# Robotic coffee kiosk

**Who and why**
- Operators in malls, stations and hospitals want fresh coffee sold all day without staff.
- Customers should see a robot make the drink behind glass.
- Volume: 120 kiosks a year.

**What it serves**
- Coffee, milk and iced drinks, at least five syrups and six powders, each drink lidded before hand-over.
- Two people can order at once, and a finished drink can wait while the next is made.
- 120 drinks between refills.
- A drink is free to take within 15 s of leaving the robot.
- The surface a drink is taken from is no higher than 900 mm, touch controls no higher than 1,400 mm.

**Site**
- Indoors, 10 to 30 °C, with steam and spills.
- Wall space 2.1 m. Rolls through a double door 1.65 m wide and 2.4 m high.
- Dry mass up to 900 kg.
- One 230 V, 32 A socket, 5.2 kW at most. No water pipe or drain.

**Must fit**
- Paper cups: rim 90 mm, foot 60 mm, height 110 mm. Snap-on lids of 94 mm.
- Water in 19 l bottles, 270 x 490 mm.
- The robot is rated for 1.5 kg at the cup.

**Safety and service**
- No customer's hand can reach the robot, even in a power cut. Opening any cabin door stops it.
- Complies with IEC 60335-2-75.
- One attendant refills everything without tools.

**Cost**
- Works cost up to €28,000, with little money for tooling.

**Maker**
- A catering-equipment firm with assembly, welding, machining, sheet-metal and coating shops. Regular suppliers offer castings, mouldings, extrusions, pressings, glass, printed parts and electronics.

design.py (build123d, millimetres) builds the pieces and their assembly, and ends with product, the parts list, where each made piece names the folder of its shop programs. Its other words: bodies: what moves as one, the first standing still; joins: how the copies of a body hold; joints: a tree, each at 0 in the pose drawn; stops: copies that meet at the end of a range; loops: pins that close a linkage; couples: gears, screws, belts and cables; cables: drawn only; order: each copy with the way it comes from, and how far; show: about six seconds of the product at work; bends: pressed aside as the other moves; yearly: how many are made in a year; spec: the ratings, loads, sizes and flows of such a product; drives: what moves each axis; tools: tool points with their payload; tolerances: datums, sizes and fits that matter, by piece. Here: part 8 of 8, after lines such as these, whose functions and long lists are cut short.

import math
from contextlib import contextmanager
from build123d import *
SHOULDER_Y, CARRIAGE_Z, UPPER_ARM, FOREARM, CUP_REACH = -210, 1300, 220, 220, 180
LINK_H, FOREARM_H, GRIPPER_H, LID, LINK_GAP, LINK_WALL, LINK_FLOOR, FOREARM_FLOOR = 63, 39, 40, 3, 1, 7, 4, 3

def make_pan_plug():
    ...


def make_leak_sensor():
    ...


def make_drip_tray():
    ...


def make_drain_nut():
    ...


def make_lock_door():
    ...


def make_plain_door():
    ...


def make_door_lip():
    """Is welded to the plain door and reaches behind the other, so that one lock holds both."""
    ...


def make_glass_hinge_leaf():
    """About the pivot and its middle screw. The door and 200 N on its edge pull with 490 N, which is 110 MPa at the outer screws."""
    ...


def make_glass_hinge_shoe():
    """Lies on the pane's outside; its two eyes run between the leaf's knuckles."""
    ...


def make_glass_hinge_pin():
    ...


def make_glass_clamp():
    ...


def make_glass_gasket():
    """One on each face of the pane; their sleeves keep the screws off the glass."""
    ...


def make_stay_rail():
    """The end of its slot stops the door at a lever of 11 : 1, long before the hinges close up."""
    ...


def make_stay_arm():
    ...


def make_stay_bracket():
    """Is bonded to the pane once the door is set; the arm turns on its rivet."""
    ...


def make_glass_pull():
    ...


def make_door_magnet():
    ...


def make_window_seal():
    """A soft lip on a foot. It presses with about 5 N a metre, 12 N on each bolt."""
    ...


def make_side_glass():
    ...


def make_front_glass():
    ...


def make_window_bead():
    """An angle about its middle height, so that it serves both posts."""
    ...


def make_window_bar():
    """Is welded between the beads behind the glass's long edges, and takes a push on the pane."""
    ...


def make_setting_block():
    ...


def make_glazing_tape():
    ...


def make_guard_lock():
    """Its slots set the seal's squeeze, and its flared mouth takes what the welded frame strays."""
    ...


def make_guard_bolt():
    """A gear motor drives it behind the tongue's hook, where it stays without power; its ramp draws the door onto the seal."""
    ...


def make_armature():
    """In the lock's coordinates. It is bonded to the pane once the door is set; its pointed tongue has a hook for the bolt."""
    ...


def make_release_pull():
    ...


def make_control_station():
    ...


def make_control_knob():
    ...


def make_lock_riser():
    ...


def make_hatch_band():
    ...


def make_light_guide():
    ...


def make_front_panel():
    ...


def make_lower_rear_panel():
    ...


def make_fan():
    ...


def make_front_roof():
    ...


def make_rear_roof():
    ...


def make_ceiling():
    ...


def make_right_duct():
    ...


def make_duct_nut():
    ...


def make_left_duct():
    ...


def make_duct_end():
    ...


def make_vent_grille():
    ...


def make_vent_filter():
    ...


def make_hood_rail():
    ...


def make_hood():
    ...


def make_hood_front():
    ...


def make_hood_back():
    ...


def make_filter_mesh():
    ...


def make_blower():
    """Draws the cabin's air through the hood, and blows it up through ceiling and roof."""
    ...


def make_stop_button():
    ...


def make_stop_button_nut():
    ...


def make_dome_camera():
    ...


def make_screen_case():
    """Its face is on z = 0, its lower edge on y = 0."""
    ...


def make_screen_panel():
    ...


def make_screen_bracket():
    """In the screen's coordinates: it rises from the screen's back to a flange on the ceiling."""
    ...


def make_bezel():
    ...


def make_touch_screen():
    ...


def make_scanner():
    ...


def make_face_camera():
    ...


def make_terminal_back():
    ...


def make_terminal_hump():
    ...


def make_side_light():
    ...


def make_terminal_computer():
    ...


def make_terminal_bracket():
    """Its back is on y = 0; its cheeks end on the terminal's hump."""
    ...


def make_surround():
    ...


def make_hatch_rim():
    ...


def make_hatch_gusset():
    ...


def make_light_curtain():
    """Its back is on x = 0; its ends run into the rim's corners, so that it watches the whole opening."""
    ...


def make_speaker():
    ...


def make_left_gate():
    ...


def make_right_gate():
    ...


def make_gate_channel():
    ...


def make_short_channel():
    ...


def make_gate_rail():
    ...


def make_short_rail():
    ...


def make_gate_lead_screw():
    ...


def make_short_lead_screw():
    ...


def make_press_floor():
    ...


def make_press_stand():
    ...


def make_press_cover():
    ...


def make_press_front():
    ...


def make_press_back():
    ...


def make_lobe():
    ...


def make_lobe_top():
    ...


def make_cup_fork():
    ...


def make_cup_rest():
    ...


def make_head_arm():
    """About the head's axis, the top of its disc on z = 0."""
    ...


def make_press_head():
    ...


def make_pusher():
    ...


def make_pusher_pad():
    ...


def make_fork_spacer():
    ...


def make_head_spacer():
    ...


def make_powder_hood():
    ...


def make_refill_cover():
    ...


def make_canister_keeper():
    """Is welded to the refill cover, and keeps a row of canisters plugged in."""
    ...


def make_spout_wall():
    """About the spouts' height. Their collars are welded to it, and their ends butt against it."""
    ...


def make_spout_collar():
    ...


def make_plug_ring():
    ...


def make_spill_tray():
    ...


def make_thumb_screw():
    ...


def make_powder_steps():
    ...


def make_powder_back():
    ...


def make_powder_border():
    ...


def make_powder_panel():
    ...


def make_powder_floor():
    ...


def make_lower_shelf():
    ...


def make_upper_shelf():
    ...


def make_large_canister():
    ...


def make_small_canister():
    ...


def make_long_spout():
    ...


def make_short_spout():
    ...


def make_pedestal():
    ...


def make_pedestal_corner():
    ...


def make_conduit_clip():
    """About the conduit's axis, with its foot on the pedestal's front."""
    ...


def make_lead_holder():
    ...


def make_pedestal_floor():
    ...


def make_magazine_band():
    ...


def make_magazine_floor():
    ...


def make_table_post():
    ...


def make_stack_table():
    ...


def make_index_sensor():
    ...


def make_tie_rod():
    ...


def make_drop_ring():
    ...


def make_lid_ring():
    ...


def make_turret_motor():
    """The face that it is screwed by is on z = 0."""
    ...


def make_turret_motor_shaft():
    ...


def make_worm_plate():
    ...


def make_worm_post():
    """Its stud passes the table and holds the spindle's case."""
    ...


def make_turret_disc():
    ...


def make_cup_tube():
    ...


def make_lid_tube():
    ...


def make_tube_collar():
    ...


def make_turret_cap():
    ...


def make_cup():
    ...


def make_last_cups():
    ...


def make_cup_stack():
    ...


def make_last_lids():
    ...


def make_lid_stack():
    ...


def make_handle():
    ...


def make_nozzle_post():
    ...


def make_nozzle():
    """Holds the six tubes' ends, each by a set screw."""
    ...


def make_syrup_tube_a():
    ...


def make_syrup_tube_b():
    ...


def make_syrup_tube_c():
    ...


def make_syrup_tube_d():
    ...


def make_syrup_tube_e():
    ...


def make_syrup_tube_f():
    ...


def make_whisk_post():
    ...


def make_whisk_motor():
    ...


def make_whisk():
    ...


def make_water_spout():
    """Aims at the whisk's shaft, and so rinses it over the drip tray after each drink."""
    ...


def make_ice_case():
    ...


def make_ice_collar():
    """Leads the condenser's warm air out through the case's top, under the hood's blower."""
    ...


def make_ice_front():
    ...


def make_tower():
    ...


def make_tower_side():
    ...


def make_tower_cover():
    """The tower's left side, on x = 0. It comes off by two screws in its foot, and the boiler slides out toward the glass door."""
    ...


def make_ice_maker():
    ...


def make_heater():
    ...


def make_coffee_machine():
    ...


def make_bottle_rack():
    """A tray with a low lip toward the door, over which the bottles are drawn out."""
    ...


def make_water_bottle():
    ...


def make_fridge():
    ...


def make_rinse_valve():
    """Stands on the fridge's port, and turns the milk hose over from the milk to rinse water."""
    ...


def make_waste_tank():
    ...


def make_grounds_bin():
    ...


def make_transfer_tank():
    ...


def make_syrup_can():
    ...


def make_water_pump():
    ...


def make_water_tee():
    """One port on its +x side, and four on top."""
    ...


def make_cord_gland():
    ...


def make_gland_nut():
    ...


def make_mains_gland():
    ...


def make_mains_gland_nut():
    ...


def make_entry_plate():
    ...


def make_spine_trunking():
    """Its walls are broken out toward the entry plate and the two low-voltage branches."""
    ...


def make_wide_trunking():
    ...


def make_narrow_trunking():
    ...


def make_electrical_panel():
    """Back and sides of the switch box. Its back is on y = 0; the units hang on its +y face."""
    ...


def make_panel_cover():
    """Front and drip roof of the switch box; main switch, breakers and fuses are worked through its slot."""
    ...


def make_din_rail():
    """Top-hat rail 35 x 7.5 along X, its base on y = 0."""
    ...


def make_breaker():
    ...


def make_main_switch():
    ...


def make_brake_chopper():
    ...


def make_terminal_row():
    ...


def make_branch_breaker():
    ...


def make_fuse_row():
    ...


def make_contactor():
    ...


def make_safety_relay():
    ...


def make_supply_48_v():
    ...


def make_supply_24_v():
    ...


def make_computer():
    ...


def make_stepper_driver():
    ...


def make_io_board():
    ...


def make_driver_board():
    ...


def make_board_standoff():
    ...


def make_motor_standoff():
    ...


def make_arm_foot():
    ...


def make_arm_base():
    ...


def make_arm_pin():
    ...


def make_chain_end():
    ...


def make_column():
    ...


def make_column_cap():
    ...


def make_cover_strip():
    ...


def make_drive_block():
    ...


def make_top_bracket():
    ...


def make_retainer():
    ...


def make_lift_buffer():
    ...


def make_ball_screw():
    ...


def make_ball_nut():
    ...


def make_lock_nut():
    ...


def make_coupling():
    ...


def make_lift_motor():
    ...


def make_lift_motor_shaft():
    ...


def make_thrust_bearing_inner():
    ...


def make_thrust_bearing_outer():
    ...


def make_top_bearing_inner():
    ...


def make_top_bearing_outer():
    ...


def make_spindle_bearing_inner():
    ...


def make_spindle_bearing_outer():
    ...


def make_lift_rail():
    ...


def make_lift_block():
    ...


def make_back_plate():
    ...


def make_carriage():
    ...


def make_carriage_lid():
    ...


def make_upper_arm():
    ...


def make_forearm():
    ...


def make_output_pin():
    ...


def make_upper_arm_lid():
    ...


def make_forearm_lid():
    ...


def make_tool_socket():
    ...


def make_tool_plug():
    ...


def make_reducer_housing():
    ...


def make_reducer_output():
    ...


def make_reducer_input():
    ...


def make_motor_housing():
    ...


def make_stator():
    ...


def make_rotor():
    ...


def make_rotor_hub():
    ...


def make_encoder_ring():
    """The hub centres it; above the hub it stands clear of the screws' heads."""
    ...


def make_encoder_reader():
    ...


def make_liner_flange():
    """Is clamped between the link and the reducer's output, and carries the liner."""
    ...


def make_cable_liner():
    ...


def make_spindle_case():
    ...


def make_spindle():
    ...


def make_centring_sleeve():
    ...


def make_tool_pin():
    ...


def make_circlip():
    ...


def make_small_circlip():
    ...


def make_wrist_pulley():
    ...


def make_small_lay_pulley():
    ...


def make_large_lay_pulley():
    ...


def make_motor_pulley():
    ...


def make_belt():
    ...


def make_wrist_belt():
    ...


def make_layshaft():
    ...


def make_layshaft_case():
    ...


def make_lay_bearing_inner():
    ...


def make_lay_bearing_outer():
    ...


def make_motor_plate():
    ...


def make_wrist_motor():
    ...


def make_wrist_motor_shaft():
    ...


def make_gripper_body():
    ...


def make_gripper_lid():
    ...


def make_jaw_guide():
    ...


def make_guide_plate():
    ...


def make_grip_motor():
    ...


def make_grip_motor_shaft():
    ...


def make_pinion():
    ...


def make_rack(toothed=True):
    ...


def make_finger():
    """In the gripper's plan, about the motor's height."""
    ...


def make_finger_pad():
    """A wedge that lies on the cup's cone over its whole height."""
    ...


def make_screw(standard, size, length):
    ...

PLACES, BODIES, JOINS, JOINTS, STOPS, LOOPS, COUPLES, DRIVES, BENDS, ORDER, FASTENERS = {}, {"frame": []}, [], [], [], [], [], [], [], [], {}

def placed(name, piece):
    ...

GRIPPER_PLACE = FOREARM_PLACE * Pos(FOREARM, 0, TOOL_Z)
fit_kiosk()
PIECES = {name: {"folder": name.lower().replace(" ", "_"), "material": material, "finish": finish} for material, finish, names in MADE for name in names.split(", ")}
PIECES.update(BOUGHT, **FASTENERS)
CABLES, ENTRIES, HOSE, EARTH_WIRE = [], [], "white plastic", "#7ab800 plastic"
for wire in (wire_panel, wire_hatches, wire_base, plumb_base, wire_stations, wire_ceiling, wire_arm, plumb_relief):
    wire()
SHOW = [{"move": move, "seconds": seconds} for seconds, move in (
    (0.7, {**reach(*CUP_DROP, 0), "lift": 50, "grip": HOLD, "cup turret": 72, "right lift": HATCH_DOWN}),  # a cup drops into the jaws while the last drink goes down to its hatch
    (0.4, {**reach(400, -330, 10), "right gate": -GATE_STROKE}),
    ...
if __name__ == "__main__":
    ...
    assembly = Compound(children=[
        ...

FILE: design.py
        *placed("Handle", make_handle()),  # Handle
        *placed("Heater", make_heater()),  # Heater
        *placed("Tower", make_tower()),  # Tower
        *placed("Tower side", make_tower_side()),  # Tower side
        *placed("Tower cover", make_tower_cover()),  # Tower cover
        *placed("Ice maker", make_ice_maker()),  # Ice maker
        *placed("Ice collar", make_ice_collar()),  # Ice collar
        *placed("Ice case", make_ice_case()),  # Ice case
        *placed("Ice front", make_ice_front()),  # Ice front
        *placed("Coffee machine", make_coffee_machine()),  # Coffee machine
        *placed("Syrup tube F", make_syrup_tube_f()),  # Syrup tube F
        *placed("Syrup tube D", make_syrup_tube_d()),  # Syrup tube D
        *placed("Syrup tube B", make_syrup_tube_b()),  # Syrup tube B
        *placed("Syrup tube E", make_syrup_tube_e()),  # Syrup tube E
        *placed("Syrup tube C", make_syrup_tube_c()),  # Syrup tube C
        *placed("Syrup tube A", make_syrup_tube_a()),  # Syrup tube A
        *placed("Nozzle", make_nozzle()),  # Nozzle
        *placed("Nozzle post", make_nozzle_post()),  # Nozzle post
        *placed("Whisk post", make_whisk_post()),  # Whisk post
        *placed("Whisk motor", make_whisk_motor()),  # Whisk motor
        *placed("Whisk", make_whisk()),  # Whisk
        *placed("Water spout", make_water_spout()),  # Water spout
        *placed("Drip tray", make_drip_tray()),  # Drip tray
        *placed("Drain nut", make_drain_nut()),  # Drain nut
        *placed("Ceiling", make_ceiling()),  # Ceiling
        *placed("Left duct", make_left_duct()),  # Left duct
        *placed("Duct nut", make_duct_nut()),  # Duct nut
        *placed("Duct end", make_duct_end()),  # Duct end
        *placed("Right duct", make_right_duct()),  # Right duct
        *placed("Hood", make_hood()),  # Hood
        *placed("Hood back", make_hood_back()),  # Hood back
        *placed("Hood front", make_hood_front()),  # Hood front
        *placed("Screen bracket", make_screen_bracket()),  # Screen bracket
        *placed("Blower", make_blower()),  # Blower
        *placed("Filter mesh", make_filter_mesh()),  # Filter mesh
        *placed("Hood rail", make_hood_rail()),  # Hood rail
        *placed("Vent grille", make_vent_grille()),  # Vent grille
        *placed("Vent filter", make_vent_filter()),  # Vent filter
        *placed("Stop button", make_stop_button()),  # Stop button
        *placed("Stop button nut", make_stop_button_nut()),  # Stop button nut
        *placed("Dome camera", make_dome_camera()),  # Dome camera
        *placed("Lock riser", make_lock_riser()),  # Lock riser
        *placed("Guard lock", make_guard_lock()),  # Guard lock
        *placed("Guard bolt", make_guard_bolt()),  # Guard bolt
        *placed("Release pull", make_release_pull()),  # Release pull
        *placed("Powder floor", make_powder_floor()),  # Powder floor
        *placed("Powder steps", make_powder_steps()),  # Powder steps
        *placed("Powder hood", make_powder_hood()),  # Powder hood
        *placed("Powder back", make_powder_back()),  # Powder back
        *placed("Lower shelf", make_lower_shelf()),  # Lower shelf
        *placed("Upper shelf", make_upper_shelf()),  # Upper shelf
        *placed("Spout wall", make_spout_wall()),  # Spout wall
        *placed("Spout collar", make_spout_collar()),  # Spout collar
        *placed("Powder border", make_powder_border()),  # Powder border
        *placed("Short spout", make_short_spout()),  # Short spout
        *placed("Thumb screw", make_thumb_screw()),  # Thumb screw
        *placed("Small canister", make_small_canister()),  # Small canister
        *placed("Plug ring", make_plug_ring()),  # Plug ring
        *placed("Long spout", make_long_spout()),  # Long spout
        *placed("Large canister", make_large_canister()),  # Large canister
        *placed("Powder panel", make_powder_panel()),  # Powder panel
        *placed("Refill cover", make_refill_cover()),  # Refill cover
        *placed("Canister keeper", make_canister_keeper()),  # Canister keeper
        *placed("Spill tray", make_spill_tray()),  # Spill tray
        *placed("Press floor", make_press_floor()),  # Press floor
        *placed("Press stand", make_press_stand()),  # Press stand
        *placed("Lobe", make_lobe()),  # Lobe
        *placed("Lobe top", make_lobe_top()),  # Lobe top
        *placed("Cup rest", make_cup_rest()),  # Cup rest
        *placed("Short channel", make_short_channel()),  # Short channel
        *placed("Short rail", make_short_rail()),  # Short rail
        *placed("Short lead screw", make_short_lead_screw()),  # Short lead screw
        *placed("Head arm", make_head_arm()),  # Head arm
        *placed("Press head", make_press_head()),  # Press head
        *placed("Head spacer", make_head_spacer()),  # Head spacer
        *placed("Pusher", make_pusher()),  # Pusher
        *placed("Pusher pad", make_pusher_pad()),  # Pusher pad
        *placed("Fork spacer", make_fork_spacer()),  # Fork spacer
        *placed("Cup fork", make_cup_fork()),  # Cup fork
        *placed("Press cover", make_press_cover()),  # Press cover
        *placed("Press front", make_press_front()),  # Press front
        *placed("Press back", make_press_back()),  # Press back
        *placed("Pedestal floor", make_pedestal_floor()),  # Pedestal floor
        *placed("Pedestal", make_pedestal()),  # Pedestal
        *placed("Pedestal corner", make_pedestal_corner()),  # Pedestal corner
        *placed("Magazine floor", make_magazine_floor()),  # Magazine floor
        *placed("Magazine band", make_magazine_band()),  # Magazine band
        *placed("Conduit clip", make_conduit_clip()),  # Conduit clip
        *placed("Lead holder", make_lead_holder()),  # Lead holder
        *placed("Drop ring", make_drop_ring()),  # Drop ring
        *placed("Table post", make_table_post()),  # Table post
        *placed("Spindle case", make_spindle_case()),  # Spindle case
        *placed("Spindle bearing outer", make_spindle_bearing_outer()),  # Spindle bearing outer
        *placed("Spindle bearing inner", make_spindle_bearing_inner()),  # Spindle bearing inner
        *placed("Spindle", make_spindle()),  # Spindle
        *placed("Circlip", make_circlip()),  # Circlip
        *placed("Centring sleeve", make_centring_sleeve()),  # Centring sleeve
        *placed("Tool pin", make_tool_pin()),  # Tool pin
        *placed("Stack table", make_stack_table()),  # Stack table
        *placed("Worm post", make_worm_post()),  # Worm post
        *placed("Turret motor", make_turret_motor()),  # Turret motor
        *placed("Turret motor shaft", make_turret_motor_shaft()),  # Turret motor shaft
        *placed("Worm plate", make_worm_plate()),  # Worm plate
        *placed("Index sensor", make_index_sensor()),  # Index sensor
        *placed("Turret disc", make_turret_disc()),  # Turret disc
        *placed("Cup tube", make_cup_tube()),  # Cup tube
        *placed("Tube collar", make_tube_collar()),  # Tube collar
        *placed("Turret cap", make_turret_cap()),  # Turret cap
        *placed("Tie rod", make_tie_rod()),  # Tie rod
        *placed("Last cups", make_last_cups()),  # Last cups
        *placed("Cup stack", make_cup_stack()),  # Cup stack
        *placed("Lid ring", make_lid_ring()),  # Lid ring
        *placed("Lid tube", make_lid_tube()),  # Lid tube
        *placed("Last lids", make_last_lids()),  # Last lids
        *placed("Lid stack", make_lid_stack()),  # Lid stack
        *placed("Gate channel", make_gate_channel()),  # Gate channel
        *placed("Gate rail", make_gate_rail()),  # Gate rail
        *placed("Gate lead screw", make_gate_lead_screw()),  # Gate lead screw
        *placed("Left gate", make_left_gate()),  # Left gate
        *placed("Right gate", make_right_gate()),  # Right gate
        *placed("Column", make_column()),  # Column
        *placed("Lift rail", make_lift_rail()),  # Lift rail
        *placed("Drive block", make_drive_block()),  # Drive block
        *placed("Ball screw", make_ball_screw()),  # Ball screw
        *placed("Thrust bearing outer", make_thrust_bearing_outer()),  # Thrust bearing outer
        *placed("Thrust bearing inner", make_thrust_bearing_inner()),  # Thrust bearing inner
        *placed("Lock nut", make_lock_nut()),  # Lock nut
        *placed("Retainer", make_retainer()),  # Retainer
        *placed("Coupling", make_coupling()),  # Coupling

        *placed("Lift motor", make_lift_motor()),  # Lift motor
        *placed("Lift motor shaft", make_lift_motor_shaft()),  # Lift motor shaft
        *placed("Lift buffer", make_lift_buffer()),  # Lift buffer
        *placed("Back plate", make_back_plate()),  # Back plate
        *placed("Lift block", make_lift_block()),  # Lift block
        *placed("Carriage", make_carriage()),  # Carriage
        *placed("Ball nut", make_ball_nut()),  # Ball nut
        *placed("Reducer housing", make_reducer_housing()),  # Reducer housing
        *placed("Reducer output", make_reducer_output()),  # Reducer output
        *placed("Reducer input", make_reducer_input()),  # Reducer input
        *placed("Rotor hub", make_rotor_hub()),  # Rotor hub
        *placed("Rotor", make_rotor()),  # Rotor
        *placed("Encoder ring", make_encoder_ring()),  # Encoder ring
        *placed("Motor housing", make_motor_housing()),  # Motor housing
        *placed("Stator", make_stator()),  # Stator
        *placed("Encoder reader", make_encoder_reader()),  # Encoder reader
        *placed("Carriage lid", make_carriage_lid()),  # Carriage lid
        *placed("Chain end", make_chain_end()),  # Chain end
        *placed("Top bracket", make_top_bracket()),  # Top bracket
        *placed("Top bearing outer", make_top_bearing_outer()),  # Top bearing outer
        *placed("Top bearing inner", make_top_bearing_inner()),  # Top bearing inner
        *placed("Small circlip", make_small_circlip()),  # Small circlip
        *placed("Cover strip", make_cover_strip()),  # Cover strip
        *placed("Column cap", make_column_cap()),  # Column cap
        *placed("Arm base", make_arm_base()),  # Arm base
        *placed("Arm pin", make_arm_pin()),  # Arm pin
        *placed("Arm foot", make_arm_foot()),  # Arm foot
        *placed("Upper arm", make_upper_arm()),  # Upper arm
        *placed("Output pin", make_output_pin()),  # Output pin
        *placed("Liner flange", make_liner_flange()),  # Liner flange
        *placed("Cable liner", make_cable_liner()),  # Cable liner
        *placed("Board standoff", make_board_standoff()),  # Board standoff
        *placed("Driver board", make_driver_board()),  # Driver board
        *placed("Upper arm lid", make_upper_arm_lid()),  # Upper arm lid
        *placed("Forearm", make_forearm()),  # Forearm
        *placed("Wrist pulley", make_wrist_pulley()),  # Wrist pulley
        *placed("Layshaft case", make_layshaft_case()),  # Layshaft case
        *placed("Lay bearing outer", make_lay_bearing_outer()),  # Lay bearing outer
        *placed("Lay bearing inner", make_lay_bearing_inner()),  # Lay bearing inner
        *placed("Layshaft", make_layshaft()),  # Layshaft
        *placed("Small lay pulley", make_small_lay_pulley()),  # Small lay pulley
        *placed("Wrist belt", make_wrist_belt()),  # Wrist belt
        *placed("Large lay pulley", make_large_lay_pulley()),  # Large lay pulley
        *placed("Motor standoff", make_motor_standoff()),  # Motor standoff
        *placed("Motor plate", make_motor_plate()),  # Motor plate
        *placed("Wrist motor", make_wrist_motor()),  # Wrist motor
        *placed("Wrist motor shaft", make_wrist_motor_shaft()),  # Wrist motor shaft
        *placed("Motor pulley", make_motor_pulley()),  # Motor pulley
        *placed("Belt", make_belt()),  # Belt
        *placed("Tool socket", make_tool_socket()),  # Tool socket
        *placed("Forearm lid", make_forearm_lid()),  # Forearm lid
        *placed("Tool plug", make_tool_plug()),  # Tool plug
        *placed("Gripper body", make_gripper_body()),  # Gripper body
        *placed("Jaw guide", make_jaw_guide()),  # Jaw guide
        *placed("Grip motor", make_grip_motor()),  # Grip motor
        *placed("Grip motor shaft", make_grip_motor_shaft()),  # Grip motor shaft
        *placed("Pinion", make_pinion()),  # Pinion
        *placed("Rack", make_rack()),  # Rack
        *placed("Guide plate", make_guide_plate()),  # Guide plate
        *placed("Finger", make_finger()),  # Finger
        *placed("Finger pad", make_finger_pad()),  # Finger pad
        *placed("Gripper lid", make_gripper_lid()),  # Gripper lid
        *placed("Screen case", make_screen_case()),  # Screen case
        *placed("Screen panel", make_screen_panel()),  # Screen panel
        *placed("Cup", make_cup()),  # Cup
        *placed("Cord gland", make_cord_gland()),  # Cord gland
        *placed("Gland nut", make_gland_nut()),  # Gland nut
        *placed("Electrical panel", make_electrical_panel()),  # Electrical panel
        *placed("Entry plate", make_entry_plate()),  # Entry plate
        *placed("Mains gland", make_mains_gland()),  # Mains gland
        *placed("Mains gland nut", make_mains_gland_nut()),  # Mains gland nut
        *placed("DIN rail", make_din_rail()),  # DIN rail
        *placed("Main switch", make_main_switch()),  # Main switch
        *placed("Breaker", make_breaker()),  # Breaker
        *placed("Branch breaker", make_branch_breaker()),  # Branch breaker
        *placed("Fuse row", make_fuse_row()),  # Fuse row
        *placed("Terminal row", make_terminal_row()),  # Terminal row
        *placed("Supply 48 V", make_supply_48_v()),  # Supply 48 V
        *placed("Supply 24 V", make_supply_24_v()),  # Supply 24 V
        *placed("Computer", make_computer()),  # Computer
        *placed("Contactor", make_contactor()),  # Contactor
        *placed("Safety relay", make_safety_relay()),  # Safety relay
        *placed("Brake chopper", make_brake_chopper()),  # Brake chopper
        *placed("Stepper driver", make_stepper_driver()),  # Stepper driver
        *placed("IO board", make_io_board()),  # IO board
        *placed("Panel cover", make_panel_cover()),  # Panel cover
        *placed("Spine trunking", make_spine_trunking()),  # Spine trunking
        *placed("Wide trunking", make_wide_trunking()),  # Wide trunking
        *placed("Narrow trunking", make_narrow_trunking()),  # Narrow trunking
        *placed("Pan plug", make_pan_plug()),  # Pan plug
        *placed("Leak sensor", make_leak_sensor()),  # Leak sensor
        *placed("Water tee", make_water_tee()),  # Water tee
        *placed("Water pump", make_water_pump()),  # Water pump
        *placed("Transfer tank", make_transfer_tank()),  # Transfer tank
        *placed("Fridge", make_fridge()),  # Fridge
        *placed("Rinse valve", make_rinse_valve()),  # Rinse valve
        *placed("Bottle rack", make_bottle_rack()),  # Bottle rack
        *placed("Water bottle", make_water_bottle()),  # Water bottle
        *placed("Syrup can", make_syrup_can()),  # Syrup can
        *placed("Waste tank", make_waste_tank()),  # Waste tank
        *placed("Grounds bin", make_grounds_bin()),  # Grounds bin
        *placed("Window bar", make_window_bar()),  # Window bar
        *placed("Window bead", make_window_bead()),  # Window bead
        *placed("Front glass", make_front_glass()),  # Front glass
        *placed("Glazing tape", make_glazing_tape()),  # Glazing tape
        *placed("Hatch band", make_hatch_band()),  # Hatch band
        *placed("Surround", make_surround()),  # Surround
        *placed("Hatch rim", make_hatch_rim()),  # Hatch rim
        *placed("Hatch gusset", make_hatch_gusset()),  # Hatch gusset
        *placed("Light curtain", make_light_curtain()),  # Light curtain
        *placed("Setting block", make_setting_block()),  # Setting block
        *placed("Speaker", make_speaker()),  # Speaker
        *placed("Terminal bracket", make_terminal_bracket()),  # Terminal bracket
        *placed("Terminal hump", make_terminal_hump()),  # Terminal hump
        *placed("Terminal back", make_terminal_back()),  # Terminal back
        *placed("Side light", make_side_light()),  # Side light
        *placed("Terminal computer", make_terminal_computer()),  # Terminal computer
        *placed("Bezel", make_bezel()),  # Bezel
        *placed("Touch screen", make_touch_screen()),  # Touch screen
        *placed("Scanner", make_scanner()),  # Scanner
        *placed("Face camera", make_face_camera()),  # Face camera
        *placed("Light guide", make_light_guide()),  # Light guide
        *placed("Front panel", make_front_panel()),  # Front panel
        *placed("Lower rear panel", make_lower_rear_panel()),  # Lower rear panel
        *placed("Fan", make_fan()),  # Fan
        *placed("Rear roof", make_rear_roof()),  # Rear roof
        *placed("Front roof", make_front_roof()),  # Front roof
        *placed("Control station", make_control_station()),  # Control station
        *placed("Control knob", make_control_knob()),  # Control knob
        *placed("Door magnet", make_door_magnet()),  # Door magnet
        *placed("Plain door", make_plain_door()),  # Plain door
        *placed("Door lip", make_door_lip()),  # Door lip
        *placed("Lock door", make_lock_door()),  # Lock door
        *placed("Window seal", make_window_seal()),  # Window seal
        *placed("Glass hinge leaf", make_glass_hinge_leaf()),  # Glass hinge leaf
        *placed("Stay rail", make_stay_rail()),  # Stay rail
        *placed("Stay arm", make_stay_arm()),  # Stay arm
        *placed("Stay bracket", make_stay_bracket()),  # Stay bracket
        *placed("Side glass", make_side_glass()),  # Side glass
        *placed("Glass gasket", make_glass_gasket()),  # Glass gasket
        *placed("Glass hinge shoe", make_glass_hinge_shoe()),  # Glass hinge shoe
        *placed("Glass clamp", make_glass_clamp()),  # Glass clamp
        *placed("Armature", make_armature()),  # Armature
        *placed("Glass pull", make_glass_pull()),  # Glass pull
        *placed("Glass hinge pin", make_glass_hinge_pin()),  # Glass hinge pin
        *placed("Button screw M3x6", make_screw("ISO7380", 3, 6)),  # Button screw M3x6
        *placed("Button screw M3x8", make_screw("ISO7380", 3, 8)),  # Button screw M3x8
        *placed("Button screw M4x6", make_screw("ISO7380", 4, 6)),  # Button screw M4x6
        *placed("Button screw M4x8", make_screw("ISO7380", 4, 8)),  # Button screw M4x8
        *placed("Button screw M4x10", make_screw("ISO7380", 4, 10)),  # Button screw M4x10
        *placed("Button screw M4x12", make_screw("ISO7380", 4, 12)),  # Button screw M4x12
        *placed("Button screw M4x16", make_screw("ISO7380", 4, 16)),  # Button screw M4x16
        *placed("Button screw M4x20", make_screw("ISO7380", 4, 20)),  # Button screw M4x20
        *placed("Button screw M4x25", make_screw("ISO7380", 4, 25)),  # Button screw M4x25
        *placed("Button screw M5x6", make_screw("ISO7380", 5, 6)),  # Button screw M5x6
        *placed("Button screw M5x8", make_screw("ISO7380", 5, 8)),  # Button screw M5x8
        *placed("Button screw M5x12", make_screw("ISO7380", 5, 12)),  # Button screw M5x12
        *placed("Button screw M5x20", make_screw("ISO7380", 5, 20)),  # Button screw M5x20
        *placed("Button screw M6x12", make_screw("ISO7380", 6, 12)),  # Button screw M6x12
        *placed("Button screw M6x16", make_screw("ISO7380", 6, 16)),  # Button screw M6x16
        *placed("Button screw M6x30", make_screw("ISO7380", 6, 30)),  # Button screw M6x30
        *placed("Cap screw M3x6", make_screw("ISO4762", 3, 6)),  # Cap screw M3x6
        *placed("Cap screw M3x8", make_screw("ISO4762", 3, 8)),  # Cap screw M3x8
        *placed("Cap screw M3x10", make_screw("ISO4762", 3, 10)),  # Cap screw M3x10
        *placed("Cap screw M3x12", make_screw("ISO4762", 3, 12)),  # Cap screw M3x12
        *placed("Cap screw M3x16", make_screw("ISO4762", 3, 16)),  # Cap screw M3x16
        *placed("Cap screw M3x20", make_screw("ISO4762", 3, 20)),  # Cap screw M3x20
        *placed("Cap screw M4x18", make_screw("ISO4762", 4, 18)),  # Cap screw M4x18
        *placed("Cap screw M5x16", make_screw("ISO4762", 5, 16)),  # Cap screw M5x16
        *placed("Cap screw M5x40", make_screw("ISO4762", 5, 40)),  # Cap screw M5x40
        *placed("Cap screw M6x35", make_screw("ISO4762", 6, 35)),  # Cap screw M6x35
        *placed("Cap screw M8x12", make_screw("ISO4762", 8, 12)),  # Cap screw M8x12
        *placed("Cap screw M8x70", make_screw("ISO4762", 8, 70)),  # Cap screw M8x70
        *placed("Flush screw M3x8", make_screw("ISO10642", 3, 8)),  # Flush screw M3x8
        *placed("Flush screw M3x10", make_screw("ISO10642", 3, 10)),  # Flush screw M3x10
        *placed("Set screw M4x6", make_screw("ISO4026", 4, 6)),  # Set screw M4x6
        *placed("Set screw M4x10", make_screw("ISO4026", 4, 10)),  # Set screw M4x10
    ])

product = {
    "name": "Robotic coffee kiosk", "yearly": 120, "pieces": PIECES, "bodies": BODIES, "joins": JOINS, "joints": JOINTS, "stops": STOPS, "loops": LOOPS, "couples": COUPLES, "drives": DRIVES, "bends": BENDS,
    "tools": [{"on": "Gripper body-1", "at": [round(v, 2) for v in (GRIPPER_PLACE * Pos(CUP_REACH, 0, -GRIPPER_H / 2)).position], "payload_kg": 1.5}],
    "cables": CABLES, "order": ORDER, "show": SHOW,
    "tolerances": {"together": [["Arm base", "Arm foot"]]},  # both pins are pressed into both, so the pair is clamped and reamed as one
    "spec": {"grams": 700000, "volts": 230, "watts": 5200, "hot": {"Heater-1": 95}},  # the mass is an estimate, with empty tanks
}
